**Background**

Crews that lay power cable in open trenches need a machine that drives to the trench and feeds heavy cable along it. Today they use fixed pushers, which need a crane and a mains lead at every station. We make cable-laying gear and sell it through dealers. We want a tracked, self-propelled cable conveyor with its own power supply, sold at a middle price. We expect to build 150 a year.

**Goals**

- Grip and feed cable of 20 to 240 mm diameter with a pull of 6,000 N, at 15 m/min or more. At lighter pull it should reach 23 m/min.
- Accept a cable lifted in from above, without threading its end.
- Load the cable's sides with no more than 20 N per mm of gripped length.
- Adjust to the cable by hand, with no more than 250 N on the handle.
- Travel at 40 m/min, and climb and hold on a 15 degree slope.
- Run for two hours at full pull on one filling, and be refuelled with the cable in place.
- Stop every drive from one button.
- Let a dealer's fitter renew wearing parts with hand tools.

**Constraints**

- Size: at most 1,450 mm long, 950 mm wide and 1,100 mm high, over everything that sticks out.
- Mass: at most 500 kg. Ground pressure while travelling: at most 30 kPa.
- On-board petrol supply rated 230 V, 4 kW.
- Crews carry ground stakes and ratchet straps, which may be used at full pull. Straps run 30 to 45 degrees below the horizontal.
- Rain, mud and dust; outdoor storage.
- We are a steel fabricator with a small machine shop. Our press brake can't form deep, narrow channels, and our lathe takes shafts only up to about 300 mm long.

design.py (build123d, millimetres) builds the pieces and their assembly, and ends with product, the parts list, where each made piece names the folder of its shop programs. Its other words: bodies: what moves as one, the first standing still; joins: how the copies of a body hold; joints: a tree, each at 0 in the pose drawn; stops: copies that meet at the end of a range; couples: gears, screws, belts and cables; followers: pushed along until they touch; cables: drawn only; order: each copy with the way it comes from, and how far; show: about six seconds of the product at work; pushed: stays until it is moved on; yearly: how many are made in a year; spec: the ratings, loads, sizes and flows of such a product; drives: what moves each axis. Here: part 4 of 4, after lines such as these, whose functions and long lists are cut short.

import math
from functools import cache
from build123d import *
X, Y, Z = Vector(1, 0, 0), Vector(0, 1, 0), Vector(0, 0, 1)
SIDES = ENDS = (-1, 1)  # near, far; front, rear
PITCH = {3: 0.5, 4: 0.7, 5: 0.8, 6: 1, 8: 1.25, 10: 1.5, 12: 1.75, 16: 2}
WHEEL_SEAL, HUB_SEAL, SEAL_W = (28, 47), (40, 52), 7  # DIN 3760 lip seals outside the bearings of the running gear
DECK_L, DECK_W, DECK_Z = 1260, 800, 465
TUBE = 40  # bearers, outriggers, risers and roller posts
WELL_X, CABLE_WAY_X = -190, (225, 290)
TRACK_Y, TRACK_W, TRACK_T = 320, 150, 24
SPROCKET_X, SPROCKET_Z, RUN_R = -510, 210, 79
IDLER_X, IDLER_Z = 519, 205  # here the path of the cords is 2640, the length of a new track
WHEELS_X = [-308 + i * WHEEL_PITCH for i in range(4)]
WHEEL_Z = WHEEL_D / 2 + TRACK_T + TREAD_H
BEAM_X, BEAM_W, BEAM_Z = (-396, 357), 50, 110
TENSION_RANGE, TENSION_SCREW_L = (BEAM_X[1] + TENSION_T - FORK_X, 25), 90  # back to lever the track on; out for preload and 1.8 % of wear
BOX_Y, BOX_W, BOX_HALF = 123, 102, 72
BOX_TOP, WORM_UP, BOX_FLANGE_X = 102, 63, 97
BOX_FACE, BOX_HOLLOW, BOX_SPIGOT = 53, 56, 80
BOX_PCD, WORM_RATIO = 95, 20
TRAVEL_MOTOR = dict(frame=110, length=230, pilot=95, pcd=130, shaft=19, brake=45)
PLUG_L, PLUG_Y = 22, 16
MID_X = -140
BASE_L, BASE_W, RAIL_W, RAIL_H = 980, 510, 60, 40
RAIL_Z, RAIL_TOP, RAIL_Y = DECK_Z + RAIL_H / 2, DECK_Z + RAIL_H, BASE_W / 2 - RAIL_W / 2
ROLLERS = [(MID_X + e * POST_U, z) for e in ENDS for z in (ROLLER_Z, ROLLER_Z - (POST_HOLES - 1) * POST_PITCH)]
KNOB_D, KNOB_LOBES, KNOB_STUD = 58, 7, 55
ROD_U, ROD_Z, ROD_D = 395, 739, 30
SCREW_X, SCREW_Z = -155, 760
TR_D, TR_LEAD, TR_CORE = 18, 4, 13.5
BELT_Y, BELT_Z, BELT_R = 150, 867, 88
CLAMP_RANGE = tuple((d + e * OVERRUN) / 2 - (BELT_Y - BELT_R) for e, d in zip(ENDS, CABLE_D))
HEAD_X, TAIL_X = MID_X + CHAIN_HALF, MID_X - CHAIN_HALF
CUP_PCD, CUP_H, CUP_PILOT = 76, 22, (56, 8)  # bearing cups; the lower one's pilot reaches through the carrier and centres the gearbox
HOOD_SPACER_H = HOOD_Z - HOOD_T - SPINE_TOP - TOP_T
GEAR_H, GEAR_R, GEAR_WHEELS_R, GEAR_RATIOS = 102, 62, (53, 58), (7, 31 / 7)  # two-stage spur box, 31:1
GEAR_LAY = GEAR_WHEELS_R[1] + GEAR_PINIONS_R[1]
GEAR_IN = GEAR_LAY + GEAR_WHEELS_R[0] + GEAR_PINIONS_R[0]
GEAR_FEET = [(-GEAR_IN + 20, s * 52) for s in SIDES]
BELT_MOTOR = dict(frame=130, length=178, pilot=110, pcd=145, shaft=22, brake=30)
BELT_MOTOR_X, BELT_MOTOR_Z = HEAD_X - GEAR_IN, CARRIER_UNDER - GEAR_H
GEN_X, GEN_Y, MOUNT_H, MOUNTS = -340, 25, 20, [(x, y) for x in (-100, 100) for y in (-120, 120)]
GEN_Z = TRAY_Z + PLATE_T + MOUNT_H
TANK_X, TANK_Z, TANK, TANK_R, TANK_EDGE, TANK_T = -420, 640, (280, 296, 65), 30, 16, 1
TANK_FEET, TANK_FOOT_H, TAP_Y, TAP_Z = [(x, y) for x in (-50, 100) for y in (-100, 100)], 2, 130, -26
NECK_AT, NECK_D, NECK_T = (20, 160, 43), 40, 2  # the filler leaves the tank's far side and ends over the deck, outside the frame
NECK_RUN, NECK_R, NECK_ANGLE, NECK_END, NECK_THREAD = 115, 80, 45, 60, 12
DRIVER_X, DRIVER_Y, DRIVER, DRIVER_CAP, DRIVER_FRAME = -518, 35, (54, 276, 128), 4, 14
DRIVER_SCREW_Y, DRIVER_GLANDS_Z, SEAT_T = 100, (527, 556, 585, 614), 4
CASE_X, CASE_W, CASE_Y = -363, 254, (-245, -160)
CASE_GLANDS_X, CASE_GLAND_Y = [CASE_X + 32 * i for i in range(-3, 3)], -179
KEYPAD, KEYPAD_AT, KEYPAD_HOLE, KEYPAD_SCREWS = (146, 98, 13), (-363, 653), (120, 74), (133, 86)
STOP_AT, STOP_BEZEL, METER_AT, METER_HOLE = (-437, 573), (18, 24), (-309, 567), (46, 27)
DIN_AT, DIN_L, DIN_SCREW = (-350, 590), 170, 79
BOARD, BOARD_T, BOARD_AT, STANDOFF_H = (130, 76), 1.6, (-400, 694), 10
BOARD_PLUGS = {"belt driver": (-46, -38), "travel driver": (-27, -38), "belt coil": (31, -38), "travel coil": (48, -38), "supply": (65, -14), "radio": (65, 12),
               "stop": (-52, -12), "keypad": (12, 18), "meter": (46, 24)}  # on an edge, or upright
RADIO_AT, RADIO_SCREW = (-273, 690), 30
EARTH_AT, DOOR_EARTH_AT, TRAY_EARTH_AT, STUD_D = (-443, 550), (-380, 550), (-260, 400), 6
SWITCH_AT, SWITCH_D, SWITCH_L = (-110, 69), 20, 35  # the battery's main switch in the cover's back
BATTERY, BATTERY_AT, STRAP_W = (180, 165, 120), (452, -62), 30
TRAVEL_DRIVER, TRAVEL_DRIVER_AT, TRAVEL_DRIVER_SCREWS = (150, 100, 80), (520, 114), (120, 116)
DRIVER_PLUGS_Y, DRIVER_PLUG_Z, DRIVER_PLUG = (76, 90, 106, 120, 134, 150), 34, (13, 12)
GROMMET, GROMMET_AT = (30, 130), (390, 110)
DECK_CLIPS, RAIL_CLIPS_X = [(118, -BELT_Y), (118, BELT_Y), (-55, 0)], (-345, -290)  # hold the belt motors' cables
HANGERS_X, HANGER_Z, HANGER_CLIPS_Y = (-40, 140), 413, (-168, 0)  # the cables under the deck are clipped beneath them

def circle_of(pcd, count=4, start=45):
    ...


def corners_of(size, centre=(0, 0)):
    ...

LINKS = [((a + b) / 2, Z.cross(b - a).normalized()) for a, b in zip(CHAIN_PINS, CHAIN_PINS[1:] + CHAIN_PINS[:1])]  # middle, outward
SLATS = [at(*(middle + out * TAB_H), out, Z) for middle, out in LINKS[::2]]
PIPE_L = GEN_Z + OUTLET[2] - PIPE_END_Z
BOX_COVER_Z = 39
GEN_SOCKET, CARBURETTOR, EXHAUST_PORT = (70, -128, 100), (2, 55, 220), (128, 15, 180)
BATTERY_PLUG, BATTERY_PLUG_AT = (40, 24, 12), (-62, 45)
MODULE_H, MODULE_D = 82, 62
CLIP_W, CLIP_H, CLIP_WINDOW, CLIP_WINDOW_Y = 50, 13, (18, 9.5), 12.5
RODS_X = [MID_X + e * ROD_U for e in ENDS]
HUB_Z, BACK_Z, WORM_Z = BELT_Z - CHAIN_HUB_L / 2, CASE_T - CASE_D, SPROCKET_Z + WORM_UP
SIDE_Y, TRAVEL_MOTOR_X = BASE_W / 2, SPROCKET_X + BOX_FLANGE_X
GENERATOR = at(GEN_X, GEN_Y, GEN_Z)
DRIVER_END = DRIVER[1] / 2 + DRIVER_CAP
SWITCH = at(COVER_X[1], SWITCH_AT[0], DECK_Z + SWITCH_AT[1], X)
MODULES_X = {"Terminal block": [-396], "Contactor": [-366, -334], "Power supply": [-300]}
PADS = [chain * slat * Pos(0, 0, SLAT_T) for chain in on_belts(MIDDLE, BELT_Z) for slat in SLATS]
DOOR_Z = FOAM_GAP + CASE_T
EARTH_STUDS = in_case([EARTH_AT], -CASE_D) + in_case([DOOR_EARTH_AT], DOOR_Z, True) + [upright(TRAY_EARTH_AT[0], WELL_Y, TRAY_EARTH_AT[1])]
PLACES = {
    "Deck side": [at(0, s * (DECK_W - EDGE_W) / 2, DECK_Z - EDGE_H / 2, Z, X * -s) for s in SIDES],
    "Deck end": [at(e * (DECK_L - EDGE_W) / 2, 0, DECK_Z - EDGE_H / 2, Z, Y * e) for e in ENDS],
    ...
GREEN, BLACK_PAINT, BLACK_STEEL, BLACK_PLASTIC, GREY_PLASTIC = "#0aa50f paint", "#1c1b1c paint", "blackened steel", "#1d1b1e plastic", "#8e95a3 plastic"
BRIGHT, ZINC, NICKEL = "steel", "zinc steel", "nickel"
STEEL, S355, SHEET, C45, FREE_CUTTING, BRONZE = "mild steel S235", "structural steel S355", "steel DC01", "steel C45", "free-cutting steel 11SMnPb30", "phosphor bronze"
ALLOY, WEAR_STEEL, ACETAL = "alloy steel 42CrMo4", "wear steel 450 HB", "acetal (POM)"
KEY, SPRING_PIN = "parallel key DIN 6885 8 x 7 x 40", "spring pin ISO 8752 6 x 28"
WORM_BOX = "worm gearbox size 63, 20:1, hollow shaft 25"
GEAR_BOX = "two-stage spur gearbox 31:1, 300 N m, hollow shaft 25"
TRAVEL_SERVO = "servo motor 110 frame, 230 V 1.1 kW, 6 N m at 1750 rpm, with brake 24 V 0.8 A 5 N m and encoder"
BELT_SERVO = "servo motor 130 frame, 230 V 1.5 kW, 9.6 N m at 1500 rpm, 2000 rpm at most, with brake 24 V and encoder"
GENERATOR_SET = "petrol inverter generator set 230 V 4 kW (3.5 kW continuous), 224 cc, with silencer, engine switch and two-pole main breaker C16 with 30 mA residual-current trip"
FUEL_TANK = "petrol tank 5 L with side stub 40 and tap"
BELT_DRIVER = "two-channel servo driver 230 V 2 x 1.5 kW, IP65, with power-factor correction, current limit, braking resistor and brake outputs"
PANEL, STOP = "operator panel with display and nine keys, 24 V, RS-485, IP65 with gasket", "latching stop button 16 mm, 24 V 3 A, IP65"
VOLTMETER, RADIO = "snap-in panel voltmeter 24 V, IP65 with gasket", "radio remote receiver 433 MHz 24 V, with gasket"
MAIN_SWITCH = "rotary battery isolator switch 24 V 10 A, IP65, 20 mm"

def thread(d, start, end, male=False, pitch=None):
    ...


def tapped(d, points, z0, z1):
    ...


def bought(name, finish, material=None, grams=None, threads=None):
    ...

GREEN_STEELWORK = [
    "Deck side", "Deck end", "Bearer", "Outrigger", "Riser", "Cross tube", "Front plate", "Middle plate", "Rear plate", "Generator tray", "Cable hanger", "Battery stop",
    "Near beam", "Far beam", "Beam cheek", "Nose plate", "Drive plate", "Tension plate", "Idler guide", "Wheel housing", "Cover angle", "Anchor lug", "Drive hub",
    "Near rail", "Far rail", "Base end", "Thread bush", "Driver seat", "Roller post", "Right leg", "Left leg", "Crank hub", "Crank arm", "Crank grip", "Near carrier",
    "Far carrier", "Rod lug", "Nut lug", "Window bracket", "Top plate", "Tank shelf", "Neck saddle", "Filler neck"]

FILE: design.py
MADE = {
    **{name: (STEEL, GREEN) for name in GREEN_STEELWORK},
    "Wheel axle": (C45, BRIGHT),
    "Road wheel": (S355, NICKEL),
    "Inner wheel": (S355, ZINC),
    "Idler": (C45, BLACK_PAINT),
    "Idler axle": (C45, BRIGHT),
    "Idler spacer": (FREE_CUTTING, ZINC),
    "Fork cheek": (STEEL, BLACK_PAINT),
    "Fork back": (STEEL, BLACK_PAINT),
    "Drive shaft": (C45, BRIGHT),
    "Sprocket hub": (S355, BLACK_PAINT),
    "Track sprocket": (WEAR_STEEL, BLACK_PAINT),
    "End washer": (FREE_CUTTING, ZINC),
    "Crank post": (S355, GREEN),
    "Guide rod": ("hardened shaft steel", "chrome"),
    "Stop collar": (FREE_CUTTING, BLACK_STEEL),
    "Left screw": (ALLOY, BLACK_STEEL),
    "Right screw": (ALLOY, BLACK_STEEL),
    "Left nut": (BRONZE, "bronze"),
    "Right nut": (BRONZE, "bronze"),
    "Screw coupling": (C45, BLACK_STEEL),
    "Screw bush": (BRONZE, "bronze"),
    "Guide roller": (STEEL, "chrome"),
    "Roller spindle": (FREE_CUTTING, BRIGHT),
    "Carrier end": (S355, GREEN),
    "Carrier web": (S355, GREEN),
    "Tail angle": (S355, GREEN),
    "Head angle": (S355, GREEN),
    "Spine": (S355, GREEN),
    "Tension rib": (S355, GREEN),
    "Tail yoke": (S355, BLACK_STEEL),
    "Slat rail": (ACETAL, BLACK_PLASTIC),
    "Return guide": (ACETAL, BLACK_PLASTIC),
    "Wear rail": (WEAR_STEEL, BLACK_STEEL),
    "Bearing cup": (FREE_CUTTING, BLACK_STEEL),
    "Belt shaft": (C45, BRIGHT),
    "Head sprocket": (C45, BLACK_STEEL),
    "Head sleeve": (FREE_CUTTING, BLACK_STEEL),
    "Tail sprocket": (C45, BLACK_STEEL),
    "Tail axle": (C45, BRIGHT),
    "Tail sleeve": (FREE_CUTTING, BLACK_STEEL),
    "Belt pad": ("rubber NBR", "#2e2c2e rubber"),
    "Pad back": (SHEET, BLACK_STEEL),
    "Hood top": (SHEET, GREEN),
    "Hood skirt": (SHEET, GREEN),
    "Tail pipe": (STEEL, BLACK_PAINT),
    "Case front": (SHEET, GREEN),
    "Case back": (SHEET, GREEN),
    "Case door": (SHEET, GREEN),
    "Door gasket": ("foam", "black rubber"),
    "Control board": ("FR4", "green"),
    "Battery strap": (SHEET, GREEN),
    "Battery pad": ("foam", "black rubber"),
    "Rear cover": (SHEET, GREEN),
    "Cover back": (SHEET, GREEN),
}
BOUGHT = {
    "Deck nut": bought("CLINCH M5", ZINC),
    "Wheel bearing inner": bought("BEARING 6204", BRIGHT),
    "Wheel bearing outer": bought("BEARING 6204", BRIGHT),
    "Wheel screw": bought("ISO4017 M10x90", ZINC),
    **{name: bought("radial shaft seal DIN 3760 {} x {} x {}".format(*size, SEAL_W), "black rubber", "rubber NBR", 12)
       for name, size in (("Wheel seal", WHEEL_SEAL), ("Idler seal", WHEEL_SEAL), ("Hub seal", HUB_SEAL))},
    "Circlip": {**bought("circlip DIN 471 25 x 1.2", BLACK_STEEL, "spring steel", 2), "flexible": True},
    "Idler bearing inner": bought("BEARING 6204", BRIGHT),
    "Idler bearing outer": bought("BEARING 6204", BRIGHT),
    "Tension screw": bought("ISO4017 M16x90", BLACK_STEEL),
    "Tension nut": bought("ISO4035 M16", BLACK_STEEL),
    "Track": bought("rubber track 150 x 60 x 44 with steel cords and cores", "#2b292a rubber", "rubber", 14000),
    "Hub bearing inner": bought("BEARING 6205", BRIGHT),
    "Hub bearing outer": bought("BEARING 6205", BRIGHT),
    "Hub screw": bought("ISO4762 M8x75", BLACK_STEEL),
    "Drive key": bought(KEY, BRIGHT, "steel", 17),
    "End screw": bought("ISO4762 M10x25", BLACK_STEEL),
    "Worm case": bought(WORM_BOX, "#0a2fa8 paint", "aluminium", 3200, [thread(8, (BOX_FLANGE_X, WORM_UP + y, z), (BOX_FLANGE_X - 12, WORM_UP + y, z)) for y, z in circle_of(TRAVEL_MOTOR["pcd"])]),
    "Worm wheel": bought(WORM_BOX, BRIGHT, "bronze", 1700),
    "Worm cover": bought(WORM_BOX, "aluminium", "aluminium", 150, tapped(8, circle_of(BOX_PCD, 8), BOX_FACE, BOX_COVER_Z)),
    "Worm seal": bought(WORM_BOX, "black rubber", "rubber NBR", 40),
    "Worm plug": bought(WORM_BOX, "black rubber", "rubber NBR", 10),
    "Worm": bought(WORM_BOX, BRIGHT, "steel", 850),
    "Travel motor": bought(TRAVEL_SERVO, "#6c7480 paint", "aluminium", 1800),
    "Travel stator": bought(TRAVEL_SERVO, "copper", "steel", 3300),
    "Travel rotor": bought(TRAVEL_SERVO, BRIGHT, "steel", 1900),
    "Travel brake": bought(TRAVEL_SERVO, BLACK_STEEL, "steel", 1350),
    "Travel encoder": bought(TRAVEL_SERVO, BLACK_PLASTIC, "plastic", 150),
    "Travel motor screw": bought("ISO4762 M8x25", BLACK_STEEL),
    "Deck screw": bought("ISO4762 M12x25", BLACK_STEEL),
    "Leg bolt": bought("ISO4017 M12x25", BLACK_STEEL),
    "Post bolt": bought("ISO4017 M12x30", BLACK_STEEL),
    "Rod bolt": bought("ISO4017 M12x30", BLACK_STEEL),
    "Collar screw": bought("ISO4026 M8x10", BLACK_STEEL),
    "Nut screw": bought("ISO4762 M6x25", BLACK_STEEL),
    "Coupling pin": bought(SPRING_PIN, BLACK_STEEL, "spring steel", 4),
    "Wave washer": bought("DIN137 M14", BLACK_STEEL),
    "Crank pin": bought(SPRING_PIN, BLACK_STEEL, "spring steel", 4),
    "Roller bearing inner": bought("BEARING 6001", BRIGHT),
    "Roller bearing outer": bought("BEARING 6001", BRIGHT),
    "Knob": bought("lobed knob 58 with stud M8 x 55", BLACK_PLASTIC, "PA6", 75, [thread(8, (0, 0, 0), (0, 0, -KNOB_STUD), True)]),
    "Rod bush": bought("flanged plain bush 30 x 34 x 16, steel with PTFE lining, ISO 3547", ZINC, "steel", 32),
    "Rail screw": bought("ISO10642 M5x20", BLACK_STEEL),
    "Slat rail screw": bought("ISO4762 M5x20", BLACK_STEEL),
    "Return screw": bought("ISO10642 M5x8", BLACK_STEEL),
    "Top screw": bought("ISO4762 M5x16", BLACK_STEEL),
    "Lower cup screw": bought("ISO4762 M8x40", BLACK_STEEL),
    "Cup washer": bought("ISO7089 M8", BLACK_STEEL),
    "Upper cup screw": bought("ISO4762 M8x25", BLACK_STEEL),
    "Head bearing inner": bought("BEARING 6205", BRIGHT),
    "Head bearing outer": bought("BEARING 6205", BRIGHT),
    "Belt key": bought(KEY, BRIGHT, "steel", 17),
    "Tail bearing inner": bought("BEARING 6205", BRIGHT),
    "Tail bearing outer": bought("BEARING 6205", BRIGHT),
    "Tail bolt": bought("ISO4017 M12x25", BLACK_STEEL),
    "Jack screw": bought("ISO4017 M12x70", BLACK_STEEL),
    "Jack nut": bought("ISO7040 M12", ZINC),
    "Chain": bought("roller chain 12B-2, 84 links, with K attachments on each outer link", BLACK_STEEL, "steel", 4600),
    "Pad screw": bought("ISO7380 M5x5", BLACK_STEEL),
    "Gear case": bought(GEAR_BOX, "#14161f paint", "aluminium", 5200, tapped(8, circle_of(CUP_PCD) + GEAR_FEET, 0, -16) + tapped(8, [(x - GEAR_IN, y) for x, y in circle_of(BELT_MOTOR["pcd"])], -GEAR_H, 16 - GEAR_H)),
    "Gear output": bought(GEAR_BOX, BRIGHT, "steel", 1600),
    "Gear layshaft": bought(GEAR_BOX, BRIGHT, "steel", 1250),
    "Gear input": bought(GEAR_BOX, BRIGHT, "steel", 400),
    "Gear screw": bought("ISO4762 M8x20", BLACK_STEEL),
    "Belt motor": bought(BELT_SERVO, "#6c7480 paint", "aluminium", 2000),
    "Belt stator": bought(BELT_SERVO, "copper", "steel", 3700),
    "Belt rotor": bought(BELT_SERVO, BRIGHT, "steel", 2200),
    "Belt brake": bought(BELT_SERVO, BLACK_STEEL, "steel", 1200),
    "Belt encoder": bought(BELT_SERVO, BLACK_PLASTIC, "plastic", 180),
    "Belt motor screw": bought("ISO4762 M8x25", BLACK_STEEL),
    "Hood spacer": bought("hexagon spacer M5 x 10, male and female", ZINC, "steel", 6, [thread(5, (0, 0, 0), (0, 0, -7), True), *tapped(5, [(0, 0)], HOOD_SPACER_H, 2)]),
    "Hood screw": bought("ISO7380 M5x8", GREEN),
    "Engine": bought(GENERATOR_SET, BLACK_PAINT, "aluminium", 16500, tapped(8, MOUNTS, 0, 10)),
    "Alternator": bought(GENERATOR_SET, BLACK_PAINT, "steel", 5500),
    "Inverter": bought(GENERATOR_SET, BLACK_PAINT, "aluminium", 2600),
    "Set panel": bought(GENERATOR_SET, BLACK_PAINT, "steel", 700),
    "Breaker": bought(GENERATOR_SET, GREY_PLASTIC, "PA6", 120),
    "Silencer": bought(GENERATOR_SET, BLACK_STEEL, "steel", 1500),
    "Shelf nut": bought("CLINCH M5", ZINC),
    "Shelf screw": bought("ISO4762 M5x8", BLACK_STEEL),
    "Fuel tank": bought(FUEL_TANK, GREEN, "steel", 1800, tapped(6, TANK_FEET, -TANK_FOOT_H, 11 - TANK_FOOT_H)),
    "Fuel tap": bought(FUEL_TANK, ZINC, "zinc", 50),
    "Tank bolt": bought("ISO4017 M6x10", BLACK_STEEL),
    "Fuel cap": bought("vented fuel cap M40 x 1.5", BLACK_PLASTIC, "HDPE", 20, [thread(NECK_D, (0, 0, 0), (0, 0, 2 - NECK_THREAD), pitch=1.5)]),
    "Rubber mount": bought("rubber mount 30 x 20, M8 male and female", "black rubber", "rubber", 40, [thread(8, (0, 0, MOUNT_H), (0, 0, MOUNT_H + 10), True), *tapped(8, [(0, 0)], 0, 11)]),
    "Mount bolt": bought("ISO4017 M8x12", BLACK_STEEL),
    "Belt driver": bought(BELT_DRIVER, "#8a93a6 paint", "aluminium", 2200, tapped(6, [(0, s * DRIVER_SCREW_Y) for s in SIDES], 0, 12)),
    "Driver cap": bought(BELT_DRIVER, BLACK_PLASTIC, "PA6", 35),
    "Driver gland": bought(BELT_DRIVER, GREY_PLASTIC, "PA6", 10),
    "Driver bolt": bought("ISO4017 M6x12", BLACK_STEEL),
    "Door spacer": bought("spacer ring 4.3 x 8 x 2", ZINC, "steel", 0.6),
    "Door nut": bought("CLINCH M4", ZINC),
    "Back nut": bought("CLINCH M4", ZINC),
    "Case nut": bought("CLINCH M6", ZINC),
    "Case screw": bought("ISO4762 M6x12", BLACK_STEEL),
    "Door screw": bought("ISO7380 M4x10", GREEN),
    "Gland": bought("GLAND M16", BLACK_PLASTIC),
    "Gland nut": bought("ISO4035 M16x1.5", ZINC),
    "Keypad": bought(PANEL, "#c4c4c8 plastic", "ABS", 260, tapped(4, corners_of(KEYPAD_SCREWS), 0, 10)),
    "Keypad gasket": bought(PANEL, "black rubber", "foam", 2),
    "Display": bought(PANEL, "#343a52 plastic", "glass", 20),
    "Keypad key": bought(PANEL, "#3d3fb5 plastic", "PET", 0.2),
    "Keypad screw": bought("ISO4762 M4x10", BLACK_STEEL),
    "Stop button": bought(STOP, "#d9d9d0 plastic", "PA6", 12, [thread(16, (0, 0, 26), (0, 0, 10), True, 1)]),
    "Stop cap": bought(STOP, "#c81e14 plastic", "PC", 1),
    "Stop nut": bought("ISO4035 M16x1", ZINC),
    "Meter": bought(VOLTMETER, BLACK_PLASTIC, "ABS", 20),
    "Meter gasket": bought(VOLTMETER, "black rubber", "foam", 0.2),
    "Meter glass": bought(VOLTMETER, "#5a1a20 plastic", "acrylic", 2),
    "DIN rail": bought("top-hat rail 35 x 7.5", ZINC, "steel", 60),
    "DIN screw": bought("ISO4762 M4x6", BLACK_STEEL),
    "Terminal block": bought("terminal block 230 V 32 A, live, neutral and earth, rail clip", GREY_PLASTIC, "PA6", 60),
    "Contactor": bought("contactor 230 V 25 A, two poles, coil 24 V, rail clip", GREY_PLASTIC, "PA6", 130),
    "Power supply": bought("power supply and charger 230 V to 24 V 2.5 A with deep-discharge cut-off, rail clip", GREY_PLASTIC, "PC", 270),
    "Standoff": bought("STANDOFF M3x10", ZINC),
    "Board screw": bought("ISO4762 M3x6", BLACK_STEEL),
    "Radio receiver": bought(RADIO, BLACK_PLASTIC, "ABS", 70),
    "Radio gasket": bought(RADIO, "black rubber", "foam", 0.2),
    "Radio screw": bought("ISO4762 M4x8", BLACK_STEEL),
    "Earth stud": bought("STUD M6x16", ZINC),
    "Earth nut": bought("ISO4032 M6", ZINC),
    "Battery": bought("sealed lead battery 24 V 12 Ah with 7.5 A fuse and keyed plug", "#b01410 plastic", "ABS", 8000),
    "Strap screw": bought("ISO4762 M5x8", BLACK_STEEL),
    "Travel driver": bought("two-channel servo driver 230 V 2 x 1.1 kW, 15 A peak, IP65 with sealed plugs, with power-factor correction, braking resistor and brake outputs", "aluminium", "aluminium", 1800),
    "Travel driver screw": bought("ISO4762 M5x10", BLACK_STEEL),
    "Cable clip": bought("twin cable saddle, two windows 18 x 9.5", BLACK_PLASTIC, "PA6", 9),
    "Clip screw": bought("ISO4762 M3x16", BLACK_STEEL),
    "Grommet": bought("oval grommet 30 x 130", "black rubber", "rubber EPDM", 15),
    "Main switch": bought(MAIN_SWITCH, BLACK_PLASTIC, "PA6", 30, [thread(SWITCH_D, (0, 0, 0), (0, 0, -16), True, 1.5)]),
    "Main knob": bought(MAIN_SWITCH, "#c81e14 plastic", "PA6", 3),
    "Switch nut": bought("ISO4035 M20x1.5", ZINC),
    "Cover screw": bought("ISO7380 M4x8", GREEN),
}


def every(*names):
    return [f"{name}-{i + 1}" for name in names for i in range(len(PLACES[name]))]


def share(k, shares, *names):
    """The k-th of equal shares of each piece's copies."""
    return [copy for name in names for i, copy in enumerate(every(name)) if i * shares // len(PLACES[name]) == k]


def side(k, *names):
    return share(k, 2, *names)


def alternate(k, names):
    """Of pieces that come in pairs: the first (k = 0) or the second of each pair."""
    return names[k::2]


def join(how, many, few):
    """Joins equal shares of the first list to each copy of the second."""
    return [[copy, few[i * len(few) // len(many)], how] for i, copy in enumerate(many)]


def joined(how, *pairs):
    return [j for a, b in pairs for j in join(how, every(a), every(b))]


def crossed(how, *pairs):
    return [[p, q, how] for a, b in pairs for p in every(a) for q in every(b)]


def rings(name):
    return f"{name} bearing inner", f"{name} bearing outer"


NAMES = ("near", "far")
PULL = SQUEEZE = 6000
STRAP_ANGLE = 35  # of the anchor straps, below the horizontal
CARRIERS, SCREWS, NUTS = every("Near carrier", "Far carrier"), every("Left screw", "Right screw"), every("Left nut", "Right nut")
BEAMS, RAILS, BUSHES = every("Near beam", "Far beam"), every("Near rail", "Far rail"), every("Thread bush")
RAIL_BUSHES, BEARER_BUSHES = BUSHES[:-4], BUSHES[-4:]
CASE_STUD, DOOR_STUD, TRAY_STUD = every("Earth stud")
ON_HANGERS = len(DECK_CLIPS) + len(RAIL_CLIPS_X)  # the first clip that hangs
TRAVEL_PARTS = ("Travel motor", "Travel stator", "Travel rotor", "Travel brake", "Travel encoder")
BELT_PARTS = ("Belt motor", "Belt stator", "Belt rotor", "Belt brake", "Belt encoder")
WORM_PARTS = ("Worm case", "Worm wheel", "Worm cover", "Worm seal", "Worm plug", "Worm")
GENERATOR_PARTS = ("Engine", "Alternator", "Inverter", "Set panel", "Breaker", "Silencer")
GEAR_PARTS = ("Gear case", "Gear output", "Gear layshaft", "Gear input")
ON_CARRIER = ("Carrier end", "Carrier web", "Tail angle", "Head angle", "Slat rail", "Rod lug", "Rod bush", "Nut lug", "Nut screw", "Window bracket", "Spine", "Tension rib",
              "Wear rail", "Rail screw", "Top plate", "Top screw", "Bearing cup", "Lower cup screw", "Upper cup screw", "Head bearing outer", "Tail bearing inner", "Tail axle",
              "Tail sleeve", "Tail bolt", "Tail yoke", "Jack screw", "Jack nut", "Chain", "Belt pad", "Pad back", "Pad screw", "Slat rail screw", "Return guide", "Return screw", "Cup washer",
              "Gear case", "Gear screw", "Belt motor", "Belt stator", "Belt brake", "Belt encoder", "Belt motor screw", "Hood top", "Hood skirt", "Hood spacer", "Hood screw")

bodies, joints, couples, stops, drives = {"chassis": every("Deck side")}, [], [], [], []


def moving(name, parts, on, point, axis, kind="hinge", **more):
    """A body, and the joint of the same name that carries it."""
    bodies[name] = parts
    joints.append({"name": name, "type": kind, "on": on, "moves": name, "at": point, "axis": tuple(axis), **more})


# The thread locks itself (lead angle 4.5 degrees, friction angle 6 to 9); the wave washer takes up the end play and keeps the idle crank from swinging.
moving("crank", SCREWS + every("Screw coupling", "Coupling pin", "Crank hub", "Crank pin", "Crank arm", "Crank grip"), "chassis", (SCREW_X, -SIDE_Y, SCREW_Z), -Y,
       range=[360 * travel / TR_LEAD for travel in CLAMP_RANGE], holds_by=["Wave washer-1", "Crank hub-1"])
# A roller is moved from hole to hole by its two knobs, and the top ones come off to lay the cable in; they stay off for cables over 170.
for i, (x, z) in enumerate(ROLLERS):
    moving(f"roller {i + 1}", share(i, len(ROLLERS), "Guide roller", "Roller bearing outer"), "chassis", (x, 0, z), Y)
for k, (s, n) in enumerate(zip(SIDES, NAMES)):
    # Travel: motor, worm, wheel, keyed shaft, sprocket, track.
    track, band_of = f"{n} track", {"belt": f"Track-{k + 1}"}
    moving(track, side(k, "Track sprocket", "Sprocket hub", "Drive shaft", "Drive key", "End washer", "End screw", "Hub bearing inner", "Circlip", "Worm wheel"), "chassis", (SPROCKET_X, s * TRACK_Y, SPROCKET_Z), -Y)
    moving(f"{n} travel rotor", side(k, "Travel rotor", "Worm"), "chassis", (SPROCKET_X, s * BOX_Y, WORM_Z), X)
    couples.append({"follows": f"{n} travel rotor", "drive": track, "ratio": WORM_RATIO, "between": side(k, "Worm", "Worm wheel"), "unit": True})
    drives.append({"joint": track, "by": side(k, "Travel motor", "Travel rotor"), "rated": 96, "peak": 190, "speed": 510, "brake": True})  # 6 N m x 20 x 0.8; 46 m/min
    moving(f"{n} tension screw", side(k, "Tension screw"), "chassis", (BEAM_X[1], s * TRACK_Y, IDLER_Z), X, "screw", pitch=PITCH[16], range=[360 * t / PITCH[16] for t in (-TENSION_SCREW_L, TENSION_RANGE[1])], comes_out=True)
    moving(f"{n} fork", side(k, "Fork cheek", "Fork back", "Idler axle", "Idler spacer", "Idler bearing inner"), "chassis", (IDLER_X, s * TRACK_Y, IDLER_Z), X, "slide", range=TENSION_RANGE)
    moving(f"{n} idler", side(k, "Idler", "Idler bearing outer", "Idler seal"), f"{n} fork", (IDLER_X, s * TRACK_Y, IDLER_Z), -Y)
    couples.append({"follows": f"{n} idler", "drive": track, "between": side(k, "Idler", "Track sprocket"), **band_of})
    for i, x in enumerate(WHEELS_X):
        wheel = share(k * len(WHEELS_X) + i, 2 * len(WHEELS_X), "Road wheel", "Inner wheel", "Wheel axle", "Wheel screw", "Wheel bearing inner")
        moving(f"{n} wheel {i + 1}", wheel, "chassis", (x, s * TRACK_Y, WHEEL_Z), -Y)
        couples.append({"follows": f"{n} wheel {i + 1}", "drive": track, "between": [wheel[0], *side(k, "Track sprocket")], **band_of})
    # Clamp: crank, screw, nut, carrier.
    unit, belt = f"{n} carrier", f"{n} belt"
    moving(unit, [CARRIERS[k], NUTS[k], *side(k, *ON_CARRIER)], "chassis", (RODS_X[0], s * BELT_Y, ROD_Z), Y * s, "slide", range=CLAMP_RANGE)
    couples.append({"follows": unit, "drive": "crank", "ratio": TR_LEAD / 360, "between": [NUTS[k], SCREWS[k]], "left": s < 0})
    stops += [{"joint": unit, "at": CLAMP_RANGE[0], "between": [CARRIERS[k], "Stop collar-1"]},
              {"joint": unit, "at": CLAMP_RANGE[1], "between": [side(k, "Rod bush")[2], ("Left leg-1", "Right leg-2")[k]]}]
    # Conveying: motor, two spur stages, keyed shaft, sprocket, chain, pads. A positive turn feeds the cable forward.
    moving(belt, side(k, "Head sprocket", "Belt shaft", "Belt key", "Head sleeve", "Head bearing inner", "Gear output"), unit, (HEAD_X, s * BELT_Y, BELT_Z), Z * -s)
    moving(f"{n} layshaft", side(k, "Gear layshaft"), unit, (HEAD_X - GEAR_LAY, s * BELT_Y, BELT_MOTOR_Z), Z * -s)
    moving(f"{n} belt rotor", side(k, "Belt rotor", "Gear input"), unit, (BELT_MOTOR_X, s * BELT_Y, BELT_MOTOR_Z), Z * -s)
    moving(f"{n} tail", side(k, "Tail sprocket", "Tail bearing outer"), unit, (TAIL_X, s * BELT_Y, BELT_Z), Z * -s)
    couples += [{"follows": f"{n} layshaft", "drive": belt, "ratio": -GEAR_RATIOS[1], "between": side(k, "Gear layshaft", "Gear output"), "unit": True},
                {"follows": f"{n} belt rotor", "drive": f"{n} layshaft", "ratio": -GEAR_RATIOS[0], "between": side(k, "Gear input", "Gear layshaft"), "unit": True},
                {"follows": f"{n} tail", "drive": belt, "between": side(k, "Tail sprocket", "Head sprocket"), "belt": f"Chain-{k + 1}"}]
    # 9.6 N m x 31 x 0.955 pulls 4660 N on the chain, of which the rails take 700, or 1150 with the thickest cable: full pull to 19 m/min, and 23.5 m/min with less.
    drives.append({"joint": belt, "by": side(k, "Belt motor", "Belt rotor"), "rated": 284, "peak": 294, "speed": 370, "brake": True})

# Screws without a lock nut go in with thread locker; those of legs and crank posts are of class 10.9, on faces that the coat leaves bare.
joins = [
    # MAG fillet welds; deck plates and hoods are stitched, the control box is welded tight.
    *crossed("weld", ("Deck side", "Deck end"), ("Bearer", "Deck end"), ("Cross tube", "Beam cheek"), ("Generator tray", "Bearer"), ("Cable hanger", "Bearer"), ("Middle plate", "Deck side"), ("Rear plate", "Deck side"),
             ("Cover angle", "Rear plate"), ("Battery stop", "Rear plate"), ("Crank hub", "Crank arm"), ("Crank grip", "Crank arm"), ("Case front", "Case back"), ("Cover back", "Rear cover")),
    *joined("weld", ("Outrigger", "Bearer"), ("Outrigger", "Deck side"), ("Riser", "Bearer"), ("Front plate", "Deck side"), ("Front plate", "Bearer"), ("Nose plate", "Drive plate"),
            ("Drive plate", "Bearer"), ("Idler guide", "Tension plate"), ("Wheel housing", "Beam cheek"), ("Fork cheek", "Fork back"), ("Track sprocket", "Sprocket hub"),
            ("Roller post", "Base end"), ("Hood top", "Hood skirt"), ("Anchor lug", "Bearer"), ("Tail pipe", "Silencer"), ("Neck saddle", "Tank shelf"), ("Filler neck", "Fuel tank")),
    *[j for k in (0, 1) for j in join("weld", alternate(k, every("Riser")), [f"Cross tube-{k + 1}"])],
    *join("weld", every("Drive plate"), ["Cross tube-1"]), *[j for piece in every("Base end", "Driver seat") for j in join("weld", RAILS, [piece])],
    *join("weld", RAIL_BUSHES, RAILS), *join("weld", BEARER_BUSHES, every("Bearer")),
    *[j for name in ("Beam cheek", "Wheel housing", "Nose plate", "Tension plate") for j in join("weld", every(name), BEAMS)],
    *[j for name in ("Carrier end", "Carrier web", "Tail angle", "Head angle", "Rod lug", "Nut lug", "Window bracket", "Spine", "Tension rib") for j in join("weld", every(name), CARRIERS)],
    *[j for k in (0, 1) for j in join("weld", alternate(k, every("Rod lug")), alternate(k, every("Carrier end")))],
    *[j for k in (0, 1) for webs in [side(k, "Carrier web")] for many, one in ((webs[:2], "Tail angle"), (webs[2:], "Head angle"), (webs[1:], "Nut lug")) for j in join("weld", many, side(k, one))],
    *[j for k, name in enumerate(("Tail angle", "Head angle")) for j in join("weld", every(name), alternate(k, every("Carrier end")))],
    *joined("press", ("Wheel seal", "Wheel housing"), ("Idler seal", "Idler"), ("Hub seal", "Drive hub"), ("Shelf nut", "Tank shelf"),
            ("Wheel bearing inner", "Wheel axle"), ("Wheel bearing outer", "Wheel housing"), ("Idler bearing outer", "Idler"), ("Idler bearing inner", "Idler axle"),
            ("Hub bearing outer", "Drive hub"), ("Hub bearing inner", "Drive shaft"), ("Head bearing outer", "Bearing cup"), ("Head bearing inner", "Belt shaft"), ("Tail bearing outer", "Tail sprocket"),
            ("Tail bearing inner", "Tail axle"), ("Roller bearing outer", "Guide roller"), ("Roller bearing inner", "Roller spindle"), ("Rod bush", "Rod lug"), ("Screw bush", "Crank post"),
            ("Coupling pin", "Screw coupling"), ("Crank pin", "Crank hub"), ("Standoff", "Case back"), ("Case nut", "Case back"), ("Back nut", "Case back"), ("Door nut", "Case front"), ("Deck nut", "Rear plate")),
    *join("press", every("Earth stud"), every("Case back", "Case door", "Generator tray")),
    *joined("overmould", ("Belt pad", "Pad back")),
    *joined("glue", ("Door gasket", "Case door"), ("Battery pad", "Battery strap")),  # the foam is self-adhesive
    *joined("glue", ("Display", "Keypad"), ("Keypad key", "Keypad"), ("Meter glass", "Meter")),  # these come as parts of panel and meter
    *joined("clamp", ("Terminal block", "DIN rail"), ("Contactor", "DIN rail"), ("Power supply", "DIN rail")),
    *joined("snap", ("Meter", "Case door")),
]


def put(names, way=None, travel=None, **more):
    return {"put": names, **({"from": tuple(way), "travel": travel} if way else {}), **more}


def built(name, steps, way=None, travel=None, **more):
    """A group that is built aside and then put in."""
    return [{"group": name, "steps": steps}, put([f"@{name}"], way, travel, **more)]


def from_sides(names, travel, way=1):
    return [put(side(k, *names), Y * s * way, travel) for k, s in enumerate(SIDES)]


def halves(names, way, travel):
    """The first half comes from -way, the second from +way."""
    return [put(half, way * e, travel) for e, half in zip(ENDS, (names[:len(names) // 2], names[len(names) // 2:]))]


def chassis_steps():
    # Each beam is welded and its seats are bored before it joins the chassis.
    beams = [built(f"{n} beam", [put([BEAMS[k]]), put(side(k, "Beam cheek"), Y * -s, 20), put(side(k, "Wheel housing"), -Z, 60)], Y * s, 60) for k, (s, n) in enumerate(zip(SIDES, NAMES))]
    return [put(every("Cross tube")), *beams[0], *beams[1], put(every("Tension plate"), X, 40), put(every("Idler guide"), X, 60),
            put(every("Riser"), Z, 80), put(every("Drive plate"), Z, 320), put(every("Nose plate"), Z, 320), put(every("Bearer"), Z, 60), put(BEARER_BUSHES, Z, 30), put(every("Outrigger"), Z, 60),
            *built("tray", [put(every("Generator tray")), put([TRAY_STUD], Y, 20)], Z, 130), put(every("Cable hanger", "Anchor lug"), Z, 130), *halves(every("Deck end"), X, 60), *from_sides(["Deck side"], 60),
            put(every("Front plate"), Z, 20), put(every("Middle plate"), Z, 20), *built("rear deck", [put(every("Rear plate")), put(every("Deck nut"), -Z, 20)], Z, 20),
            put(every("Cover angle", "Battery stop"), Z, 20)]


def running_gear_steps(k):
    s, n = SIDES[k], NAMES[k]
    bearings, seals = side(k, *rings("Wheel")), side(k, "Wheel seal")
    idler = [put(side(k, "Idler")), *[put(alternate(j, side(k, *names)), Y * e, 30) for names in (rings("Idler"), ["Idler seal"], ["Idler spacer"]) for j, e in enumerate(ENDS)]]
    fork = [put(side(k, "Fork back")), *[put([cheek], Y * e, 20) for e, cheek in zip(ENDS, side(k, "Fork cheek"))], *built(f"{n} idler wheel", idler, X, 140), put(side(k, "Idler axle"), Y, 100)]
    return [put(alternate(0, bearings), Y * -s, 30), put(side(k, "Wheel axle"), Y * s, 80), put(alternate(1, bearings), Y * s, 40), *[put(alternate(j, seals), Y * s * o, 20) for j, o in enumerate(ENDS)],
            put(side(k, "Road wheel"), Y * s, 20), put(side(k, "Inner wheel"), Y * -s, 20), put(side(k, "Wheel screw"), Y * -s, 125),
            *built(f"{n} idler fork", fork, X, 150), *built(f"{n} tensioner", [put(side(k, "Tension screw")), put(side(k, "Tension nut"), X, 70)], -X, 70)]


def travel_drive_steps(k):
    out, n = Y * SIDES[k], NAMES[k]
    bearings, keys = side(k, *rings("Hub")), side(k, "Drive key")
    hub = [put(side(k, "Drive hub")), put(alternate(1, bearings), out, 30), put(side(k, "Drive shaft"), -out, 190), put(alternate(0, bearings), -out, 130),
           put(side(k, "Circlip"), -out, 120), put(side(k, "Hub seal"), out, 80), put(keys, X, 20)]
    return [*built(f"{n} hub", hub, -out, 130), put(side(k, *WORM_PARTS), -out, 110), put(side(k, "Hub screw"), out, 80), put(side(k, *TRAVEL_PARTS), X, 45), put(side(k, "Travel motor screw"), X, 30),
            *built(f"{n} sprocket", [put(side(k, "Sprocket hub")), put(side(k, "Track sprocket"), out, 50)], out, 80), put(side(k, "End washer"), out, 20), put(side(k, "End screw"), out, 30),
            put(side(k, "Track"), in_place="wound")]  # the endless track is levered on with the idler run back


def padded_chain_steps(k):
    """On the bench: each pad comes vulcanised on its back, and is screwed to its link from the inside."""
    steps = [put(side(k, "Chain"))]
    for i, (_, out) in enumerate(LINKS[::2], k * len(SLATS)):
        back, pad, *screws = share(i, len(PADS), "Pad back", "Belt pad", "Pad screw")
        steps += [*built(f"pad {i + 1}", [put([back]), put([pad], out, 20)], out, 20), put(screws, path=[tuple(out * -30), (0, 0, 110)])]
    return steps


def belt_unit_steps(k):
    s, n = SIDES[k], NAMES[k]
    out, bushes, cups, sleeves = Y * s, side(k, "Rod bush"), side(k, "Bearing cup"), side(k, "Tail sleeve")
    head, tail = side(k, *rings("Head")), side(k, *rings("Tail"))
    screw = [put([SCREWS[k]]), put([NUTS[k]], -out, 120, lead=s * TR_LEAD, at=(SCREW_X, 0, SCREW_Z))]
    shaft = [put(cups[:1]), put(alternate(0, head), Z, 30), put(side(k, "Belt shaft"), Z, 130), put(side(k, "Belt key"), X, 20)]
    wheel = [put(side(k, "Tail sprocket")), put(alternate(0, tail), -Z, 30), put(side(k, "Tail axle"), Z, 100), put(alternate(1, tail), Z, 70), put(sleeves[:1], -Z, 60), put(sleeves[1:], Z, 55)]
    return [put([CARRIERS[k]]), put(side(k, "Rod lug", "Nut lug", "Window bracket"), -Z, 100), put(side(k, "Carrier end"), -Z, 100),
            put(side(k, "Tail angle", "Head angle"), -Z, 100), put(side(k, "Carrier web"), -Z, 100), put(side(k, "Spine", "Tension rib"), Z, 40),
            put(bushes[:2], -out, 40), put(bushes[2:], out, 30), *built(f"{n} screw", screw, path=[tuple(out * 100), (0, 0, -100)]), put(side(k, "Nut screw"), out, 30),
            put(side(k, "Jack screw"), -X, 80), *built(f"{n} tail wheel", wheel, path=[(0, 0, 5.5), (-150, 0, 0)]), put(side(k, "Tail yoke"), X, 560), put(side(k, "Jack nut"), X, 440),
            put(side(k, *GEAR_PARTS), -Z, 140), *built(f"{n} head shaft", shaft, Z, 250), put(side(k, "Lower cup screw"), Z, 50), put(side(k, "Gear screw"), Z, 30),
            put(side(k, "Head sprocket"), Z, 100), put(side(k, "Head sleeve"), Z, 50), *built(f"{n} upper cup", [put(cups[1:]), put(alternate(1, head), -Z, 30)], Z, 30),
            put(side(k, "Wear rail", "Slat rail"), -out, 50), put(side(k, "Rail screw", "Slat rail screw"), -out, 50), put(side(k, "Return guide"), Z, 20), put(side(k, "Return screw"), Z, 20),
            # The pads are screwed to the open chain, and a connecting link closes it round the sprockets
            *built(f"{n} padded chain", padded_chain_steps(k), in_place="wound"),
            put(side(k, "Top plate"), Z, 40), put(side(k, "Top screw", "Tail bolt", "Hood spacer", "Cup washer"), Z, 30), put(side(k, "Upper cup screw"), Z, 30),
            put(side(k, *BELT_PARTS), -Z, 50), put(side(k, "Belt motor screw"), -Z, 30),
            *built(f"{n} hood", [put(side(k, "Hood skirt")), put(side(k, "Hood top"), Z, 20)], Z, 170), put(side(k, "Hood screw"), Z, 20)]


def clamp_steps():
    """It hangs by its rods, is lowered beside its place, and is slid across until the near legs stand on the rail and lie against it."""
    pins = every("Coupling pin")
    clamp = [*built("near unit", belt_unit_steps(0)), put(every("Screw coupling"), Y, 30), put(pins[:1], X, 35), *built("far unit", belt_unit_steps(1), Y, 60), put(pins[1:], X, 35),
             put(every("Stop collar"), -Z, 80), put(every("Guide rod"), Y, BASE_W + 20), put(every("Collar screw"), -Z, 20),
             put(side(0, "Right leg", "Left leg"), -Y, 40), put(side(0, "Rod bolt"), -Y, 40)]
    posts = [built(f"{n} post", [put(side(k, "Crank post")), put(side(k, "Screw bush"), Y, 20)], Y * s, 50) for k, (s, n) in enumerate(zip(SIDES, NAMES))]
    return [*built("clamp", clamp, path=[(0, -10, 0), (0, 0, 540)]), put(side(0, "Leg bolt"), -Y, 40), put(side(1, "Right leg", "Left leg"), Y, 40), put(side(1, "Rod bolt", "Leg bolt"), Y, 40),
            *posts[0], *posts[1], *from_sides(["Post bolt"], 40)]


def fuel_steps():
    tank = [put(every("Fuel tank", "Fuel tap")), put(every("Filler neck"), Y, 20), put(every("Fuel cap"), Y.rotate(Axis.X, NECK_ANGLE), 20)]
    shelf = [put(every("Tank shelf")), put(every("Neck saddle"), Z, 20), put(every("Shelf nut"), Y, 20), *built("tank", tank, Z, 80), put(every("Tank bolt"), -Z, 20)]
    return [*built("tank and shelf", shelf, path=[(0, 10, 0), (0, 0, 540)]), put(side(0, "Shelf screw"), -Y, 100), put(side(1, "Shelf screw"), Y, 20)]


def control_box_steps():
    rail = [put(every("DIN rail")), put(every("Power supply"), X, 100), *[put([copy], -X, 120) for copy in every("Contactor")[::-1] + every("Terminal block")]]
    return [put(every("Case back")), put(every("Standoff", "Back nut") + [CASE_STUD], Y, 20), put(every("Case nut"), path=[(0, 0, 10), (0, -40, 0)]),
            *built("case face", [put(every("Case front")), put(every("Door nut"), Y, 20)], -Y, 90),
            put(every("Gland"), -Z, 20), put(every("Gland nut"), path=[(0, 0, 10), (0, -25, 0), (10, 0, 30), (0, -80, 0)]), put(["Earth nut-1"], -Y, 100),
            *built("switchgear", rail, -Y, 100), put(every("DIN screw"), -Y, 100), put(every("Control board"), -Y, 100), put(every("Board screw"), -Y, 100),
            put(every("Radio receiver", "Radio gasket"), path=[(0, -45, 0), (-20, 0, 0), (0, -90, 0)]), put(every("Radio screw"), -Y, 100)]


def roller_steps(i):
    bearings = share(i, len(ROLLERS), *rings("Roller"))
    steps = [put(share(i, len(ROLLERS), "Guide roller")), put(share(i, len(ROLLERS), "Roller spindle"), Y, 250), *[put(alternate(k, bearings), Y * s, 20) for k, s in enumerate(SIDES)]]
    return built(f"guide roller {i + 1}", steps, X * (1 if ROLLERS[i][0] > MID_X else -1), 60)


BASE_STEPS = [put(RAILS), *halves(RAIL_BUSHES, Y, 30), put(every("Driver seat"), Z, 60), *halves(every("Base end"), X, 80), put(every("Roller post"), Z, 40),
              put(every("Belt driver", "Driver cap", "Driver gland"), Z, 500), put(every("Driver bolt"), -Z, 50),
              *built("control box", control_box_steps(), Z, 60), put(every("Case screw"), -Z, 50)]
DOOR_STEPS = [put(every("Case door")), put([DOOR_STUD], -Y, 20), put(["Earth nut-2"], Y, 20), put(every("Door gasket"), Y, 20), put(every("Door spacer"), Y, 20),
              put(every("Keypad", "Keypad gasket", "Display", "Keypad key"), -Y, 20), put(every("Keypad screw"), Y, 20), put(every("Stop button", "Stop cap"), -Y, 35), put(every("Stop nut"), Y, 30),
              put(every("Meter", "Meter gasket", "Meter glass"), -Y, 20)]
order = [
    *chassis_steps(), put(["Earth nut-3"], -Y, 20), *[put(every(name)[ON_HANGERS:], -Z, 20) for name in ("Cable clip", "Clip screw")],
    *running_gear_steps(0), *running_gear_steps(1),
    *built("base frame", BASE_STEPS, Z, 40), put(every("Deck screw"), Z, 80), *[put(every(name)[:ON_HANGERS], Z, 20) for name in ("Cable clip", "Clip screw")],
    *built("generator", [put(every(*GENERATOR_PARTS)), put(every("Tail pipe"), -Z, 20), put(every("Rubber mount"), -Z, 20)], Z, 660), put(every("Mount bolt"), -Z, 20),
    *travel_drive_steps(0), *travel_drive_steps(1), *fuel_steps(), *clamp_steps(),
    put(every("Wave washer"), -Y, 40), *built("hand crank", [put(every("Crank arm")), put(every("Crank hub"), Y, 20), put(every("Crank grip"), -Y, 20)], -Y, 40), put(every("Crank pin"), X, 35),
    *built("door", DOOR_STEPS, -Y, 40), put(every("Door screw"), -Y, 20),
    put(every("Grommet"), Z, 20), put(every("Battery", "Travel driver"), Z, 40), *built("strap", [put(every("Battery strap")), put(every("Battery pad"), -Z, 140)], Z, 140),
    put(every("Strap screw", "Travel driver screw"), Z, 20),
    *built("rear housing", [put(every("Rear cover")), put(every("Cover back"), X, 20), put(every("Main switch", "Main knob"), X, 40), put(every("Switch nut"), -X, 40)], Z, 150),
    *from_sides(["Cover screw"], 20),
    *[step for i in range(len(ROLLERS)) for step in roller_steps(i)], *[put(alternate(k, every("Knob")), Y * s, 60) for k, s in enumerate(SIDES)],
]

# Rails
#   230 V 15 A (17 A at most) from the generator, through the main breaker on its panel, to the terminal block, the power supply and two contactors, of which the board closes one at a time.
#   24 V 2.5 A from the power supply: 1.5 A in work and 2.1 A in travel, the rest charges the battery through the main switch, which isolates it for parking. Fused on the board: board, panel, radio and meter.
#   24 V RUN, behind the stop button: both contactor coils and all four brakes. The button so cuts every drive and lets the brakes fall in.
#   5 V 0.5 A, made on the board: controller and RS-485.
# Loads
#   Belt motors, 2 x 6 A (limited to 6.2 A, for the gearboxes' sake), and their brakes: belt driver, which draws 3.4 kW (15 A) at most and slows the belts beyond that, behind contactor 1; a power cable and an encoder cable each, with a loop for the clamp's stroke.
#   Travel motors, 2 x 5 A (limited to 10 A), and their brakes: travel driver, which draws 2.7 kW (12 A) on a climb and 3.4 kW at most, behind contactor 2; a power cable and an encoder cable each, through the deck's grommet.
#   Both drivers (J7, J8), panel (J3) and radio (J4) share the RS-485 bus; stop button J6, meter J5, coils J9 and J10.
# Earth: each 230 V cable has an earth core; box, door and chassis each have a stud and a wire of their own. The generator's neutral is bonded to its frame.
POWER, TWIN, SIGNAL, LEAD_D, WIRE, HOSE = 9, 7, 6, 4, 3, 8  # 2.5 mm2 cores, 2 x 1.5 mm2, screened pairs, leads, single cores, and the petrol hose
BEND, FAN, FAN_X = 3.4, 0.4, 250  # radius in diameters; slope and place at which the cables cross under the deck
HIGH_Z, LOW_Z, GEN_LANE, FEED_LANE, BUS_LANE, EARTH_Z = 440, 385, -143, -159.5, -151, 524  # ways beside the generator


def laid(d, *corners, body="chassis"):
    """Points and directions along straight runs with round bends."""
    corners = [Vector(p) for p in corners]
    ways = [(b - a).normalized() for a, b in zip(corners, corners[1:])]
    points = [(corners[0], ways[0])]
    for p, a, b in zip(corners[1:], ways, ways[1:]):
        reach = BEND * d * math.tan(math.radians(a.get_angle(b)) / 2)
        points += [(p - a * reach, a), (p + b * reach, b)]
    points.append((corners[-1], ways[-1]))
    return [[body, tuple(p), tuple(way)] for (p, way), (last, _) in zip(points, [(X * DECK_L, None)] + points) if (p - last).length > 1]


def cable(d, *corners, finish="black rubber", then=()):
    return {"d": d, "finish": finish, "through": laid(d, *corners) + list(then)}

def socket(use):
    """The mouth of a socket on the board."""
    x, z = BOARD_PLUGS[use]
    upright_one = abs(x) < BOARD[0] / 2 and abs(z) < BOARD[1] / 2
    return Vector(BOARD_AT[0] + x, CASE_Y[1] - STANDOFF_H - BOARD_T - (7 if upright_one else 3.6), BOARD_AT[1] + z)


def through_gland(i, low, use=None):
    """From a terminal under the switchgear, or from a socket, down through a gland."""
    x, y = CASE_GLANDS_X[i], CASE_GLAND_Y
    start = [socket(use), socket(use) - Z * 30, (x, y, MODULE_LOW)] if use else [(x, y, MODULE_LOW)]
    return [*start, (x, y, low)]


def to_grommet(lane, y, z):
    """Along the hangers and up through the deck."""
    x = FAN_X - FAN * y
    return [(x, lane, LANE_Z), (x + FAN * (y - lane), y, LANE_Z), (GROMMET_AT[0], y, LANE_Z), (GROMMET_AT[0], y, z)]


def to_travel_driver(lane, y):
    z = DECK_Z + DRIVER_PLUG_Z
    return [*to_grommet(lane, y, z), (TRAVEL_DRIVER_AT[0] - TRAVEL_DRIVER[0] / 2 - DRIVER_PLUG[1], y, z)]


def to_belt_driver(y, low, z):
    x = DRIVER_X - TUBE
    return [(x, y, low), (x, y, z - 50), (DRIVER_X, y, z), (DRIVER_X, DRIVER_Y - DRIVER_END - PLUG_L, z)]


def belt_motor_cable(d, s, j, z):
    """j: the outer (1) or the inner (-1) socket."""
    y, gland_y, floor = s * (BELT_Y + j * PLUG_Y), DRIVER_Y + DRIVER_END + PLUG_L, DECK_Z + LYING
    plug = Vector(BELT_MOTOR_X + BELT_MOTOR["frame"] / 2 + PLUG_L, y, BELT_MOTOR_Z + 30 - BELT_MOTOR["length"])
    aisle, x = gland_y + 31, plug.X + 45 + 12 * j
    lane, rail, crossing = RAIL_Y + s * (CLIP_WINDOW_Y + 4 * j), RAIL_TOP + LYING, DECK_CLIPS[2][0] - 10 * j
    way = [(DRIVER_X + 46, aisle, z), (RAIL_CLIPS_X[0] - 40, lane, rail)]  # down to the far rail, under the starter's handle
    if s > 0:
        way += [(WELL_X + 6 * j, lane, rail), (WELL_X + 80, y, rail), (WELL_X + 145, y, floor)]
    else:
        way += [(WELL_X - 70 - 5 * j, lane, rail), (WELL_X - 5 * j, lane - 50, rail), (crossing, 70, floor), (crossing, y, floor)]
    loop = [["chassis", (x, s * LOOP_Y, (floor + plug.Z) / 2), tuple(Z)], *laid(d, (x, y - s * 32, plug.Z), (x, y, plug.Z), plug, body=f"{NAMES[s > 0]} carrier")]
    return cable(d, (DRIVER_X, gland_y, z), (DRIVER_X, aisle, z), *way, (x, y, floor), (x, y - s * 40, floor + 2), then=loop)


def travel_motor_cable(d, s, j, y):
    plug = Vector(TRAVEL_MOTOR_X + TRAVEL_MOTOR["length"] - 30, s * (BOX_Y - TRAVEL_MOTOR["frame"] / 2 - PLUG_L), WORM_Z + j * PLUG_Y)
    lane = s * (CLIP_WINDOW_Y - 1 + 4 * j)
    return cable(d, plug, (plug.X, lane, plug.Z), (plug.X + 60 - 6 * j, lane, plug.Z), (HANGERS_X[0] - 40, lane, LANE_Z), *to_travel_driver(lane, y))


def jumper(x0, x1, y, finish):
    return cable(WIRE, (x0, y, MODULE_TOP), (x0, y, MODULE_TOP + 13), (x1, y, MODULE_TOP + 13), (x1, y, MODULE_TOP), finish=finish)


LYING, EARTH = CLIP_WINDOW[1] / 2, "#9bbf1e plastic"
MODULE_LOW, MODULE_TOP, LANE_Z, LOOP_Y = DIN_AT[1] - MODULE_H / 2, DIN_AT[1] + MODULE_H / 2, HANGER_Z - LYING, 20
(TERMINALS_X,), CONTACTORS_X, (SUPPLY_X,) = MODULES_X.values()
GEN_PLUG, FRONT_Y = Vector(GEN_X, GEN_Y, GEN_Z) + Vector(GEN_SOCKET), CASE_Y[0] - DOOR_Z
STOP_BACK, KEYPAD_BACK = Vector(STOP_AT[0], FRONT_Y + 26, STOP_AT[1]), Vector(socket("keypad").X, FRONT_Y + 12, KEYPAD_AT[1] + 28)
BATTERY_END = Vector(*BATTERY_AT, DECK_Z + BATTERY[2]) + Vector(*BATTERY_PLUG_AT) + Vector(BATTERY_PLUG[0] / 2, 0, BATTERY_PLUG[2] - TWIN / 2)
POLES, BATTERY_LANE = SWITCH.position - X * (SWITCH_L - 8), 44
TAP_END, CARBURETTOR_END = Vector(TANK_X + 9, TAP_Y, TANK_Z + TAP_Z), GENERATOR.position + Vector(CARBURETTOR)
CASE_LUG, DOOR_LUG, TRAY_LUG = ((stud * Pos(0, 0, 12)).position for stud in EARTH_STUDS)
METER_TOP = Vector(METER_AT[0], FRONT_Y + 9, METER_AT[1] + METER_HOLE[1] / 2)
cables = [
    cable(POWER, *through_gland(2, HIGH_Z), (CASE_GLANDS_X[3] + 10, GEN_LANE, HIGH_Z), (GEN_PLUG.X, GEN_LANE, GEN_PLUG.Z), GEN_PLUG),
    cable(WIRE, *[(x, CASE_GLAND_Y + 9, z) for x, z in ((CASE_GLANDS_X[2], MODULE_LOW), (CASE_GLANDS_X[2], EARTH_Z), (EARTH_AT[0], EARTH_Z), (EARTH_AT[0], EARTH_AT[1] - 3))], finish=EARTH),
    cable(WIRE, DOOR_LUG - X * 3, (CASE_LUG.X, DOOR_LUG.Y, DOOR_LUG.Z), CASE_LUG - Y * 4, finish=EARTH),
    cable(WIRE, TRAY_LUG + X * 3, TRAY_LUG + X * 35, TRAY_LUG + Vector(35, -33), TRAY_LUG + Vector(35, -33, GEN_Z + 10 - TRAY_LUG.Z), finish=EARTH),
    *[jumper(x0 + 4, x1 - 4, y, finish) for x0, x1 in zip([TERMINALS_X, *CONTACTORS_X], [*CONTACTORS_X, SUPPLY_X]) for y, finish in ((-190, "#6b3a1e plastic"), (-198, "#1e4fbf plastic"))],
    *[cable(WIRE, socket(use), socket(use) - Z * 4, (x - 5, socket(use).Y, MODULE_TOP + 4), (x - 5, socket(use).Y, MODULE_TOP)) for use, x in zip(("belt coil", "travel coil"), CONTACTORS_X)],
    cable(LEAD_D, (SUPPLY_X, socket("supply").Y, MODULE_TOP), (SUPPLY_X, socket("supply").Y, socket("supply").Z), socket("supply")),
    cable(LEAD_D, (RADIO_AT[0] - 18, socket("radio").Y, socket("radio").Z), socket("radio")),
    cable(LEAD_D, STOP_BACK, STOP_BACK + Y * 18, socket("stop") - Y * 24, socket("stop")),
    cable(LEAD_D, KEYPAD_BACK, KEYPAD_BACK + Y * 12, socket("keypad") - Y * 12, socket("keypad")),
    cable(WIRE, METER_TOP, METER_TOP + Z * 14, METER_TOP + Vector(-10, 18, 60), socket("meter") - Y * 30, socket("meter")),
    cable(POWER, *through_gland(3, LOW_Z), (CASE_GLANDS_X[1], FEED_LANE, LOW_Z), *to_belt_driver(FEED_LANE, LOW_Z, DRIVER_GLANDS_Z[2])),
    cable(SIGNAL, *through_gland(0, HIGH_Z, "belt driver"), *to_belt_driver(CASE_GLAND_Y, HIGH_Z, DRIVER_GLANDS_Z[3])),
    cable(POWER, *through_gland(4, LANE_Z), (CASE_GLANDS_X[5] + 20, FEED_LANE, LANE_Z), *to_travel_driver(FEED_LANE, DRIVER_PLUGS_Y[0])),
    cable(SIGNAL, *through_gland(1, LANE_Z, "travel driver"), (CASE_GLANDS_X[3], BUS_LANE, LANE_Z), *to_travel_driver(BUS_LANE, DRIVER_PLUGS_Y[1])),
    cable(TWIN, *through_gland(5, LANE_Z), *to_grommet(CASE_GLAND_Y, 58, POLES.Z), (GROMMET_AT[0] + 60, BATTERY_LANE, POLES.Z), (POLES.X, BATTERY_LANE, POLES.Z), POLES + Y * SWITCH_D / 2),
    cable(TWIN, POLES - Y * SWITCH_D / 2, POLES - Y * 40, (POLES.X, POLES.Y - 40, BATTERY_END.Z), BATTERY_END + X * 70, BATTERY_END),
    cable(HOSE, TAP_END, (CARBURETTOR_END.X, TAP_END.Y, TAP_END.Z), CARBURETTOR_END),
    *[travel_motor_cable(*way, y) for way, y in zip(((POWER, -1, 1), (SIGNAL, -1, -1), (SIGNAL, 1, -1), (POWER, 1, 1)), DRIVER_PLUGS_Y[2:])],
    *[belt_motor_cable(*way, z) for way, z in zip(((POWER, 1, 1), (SIGNAL, 1, -1), (POWER, -1, 1), (SIGNAL, -1, -1)), DRIVER_GLANDS_Z)],
]
PIPE_MOUTH = PLACES["Tail pipe"][0].position
product = {
    "name": "Tracked self-propelled cable conveyor",
    "yearly": 150,
    "pieces": {**{name: {"folder": name.lower().replace(" ", "_"), "material": material, "finish": finish} for name, (material, finish) in MADE.items()}, **BOUGHT},
    "bodies": bodies,
    "joins": joins,
    "joints": joints,
    "stops": stops,
    "couples": couples,
    "followers": [{"joint": f"{n} fork", "between": side(k, "Fork back", "Tension screw"), "pushed": True} for k, n in enumerate(NAMES)],
    "drives": drives,
    "cables": cables,
    "order": order,
    "show": [
        {"move": {"near track": 360, "far track": 360}, "seconds": 1.5},
        {"move": {"crank": 360 * CLAMP_RANGE[1] / TR_LEAD}, "seconds": 1.2},
        {"move": {"crank": 360 * -30 / TR_LEAD}, "seconds": 1.5},
        {"move": {"near belt": 720, "far belt": 720, "roller 2": -2500, "roller 4": -2500}, "seconds": 2, "steady": True},
    ],
    "spec": {
        "size": [DECK_L, DECK_W, 1000], "grams": 430000, "volts": 230, "watts": 4000,
        "hot": {"Silencer-1": 350, "Tail pipe-1": 250, "Engine-1": 95, "Alternator-1": 70, "Inverter-1": 60, "Fuel tank-1": 40},
        "flows": [{"of": "air", "bar": 0.05, "in": tuple(PIPE_MOUTH - Z * 5), "out": tuple(PIPE_MOUTH - Z * (PIPE_L - 5)), "bore": 20}],  # the engine's exhaust
        "work": [{"drive": "crank", "by": "arm", "out": "near carrier", "travel": CLAMP_RANGE[1] - CLAMP_RANGE[0], "newtons": SQUEEZE}],
        "loads": [*[{"on": f"Wear rail-{k + 1}", "newtons": SQUEEZE, "way": (0, s, 0)} for k, s in enumerate(SIDES)],
                  *[{"on": lug, "newtons": PULL / 2 / math.cos(math.radians(STRAP_ANGLE)), "way": tuple(X.rotate(Axis.Y, STRAP_ANGLE))} for lug in alternate(1, every("Anchor lug"))]],
    },
}
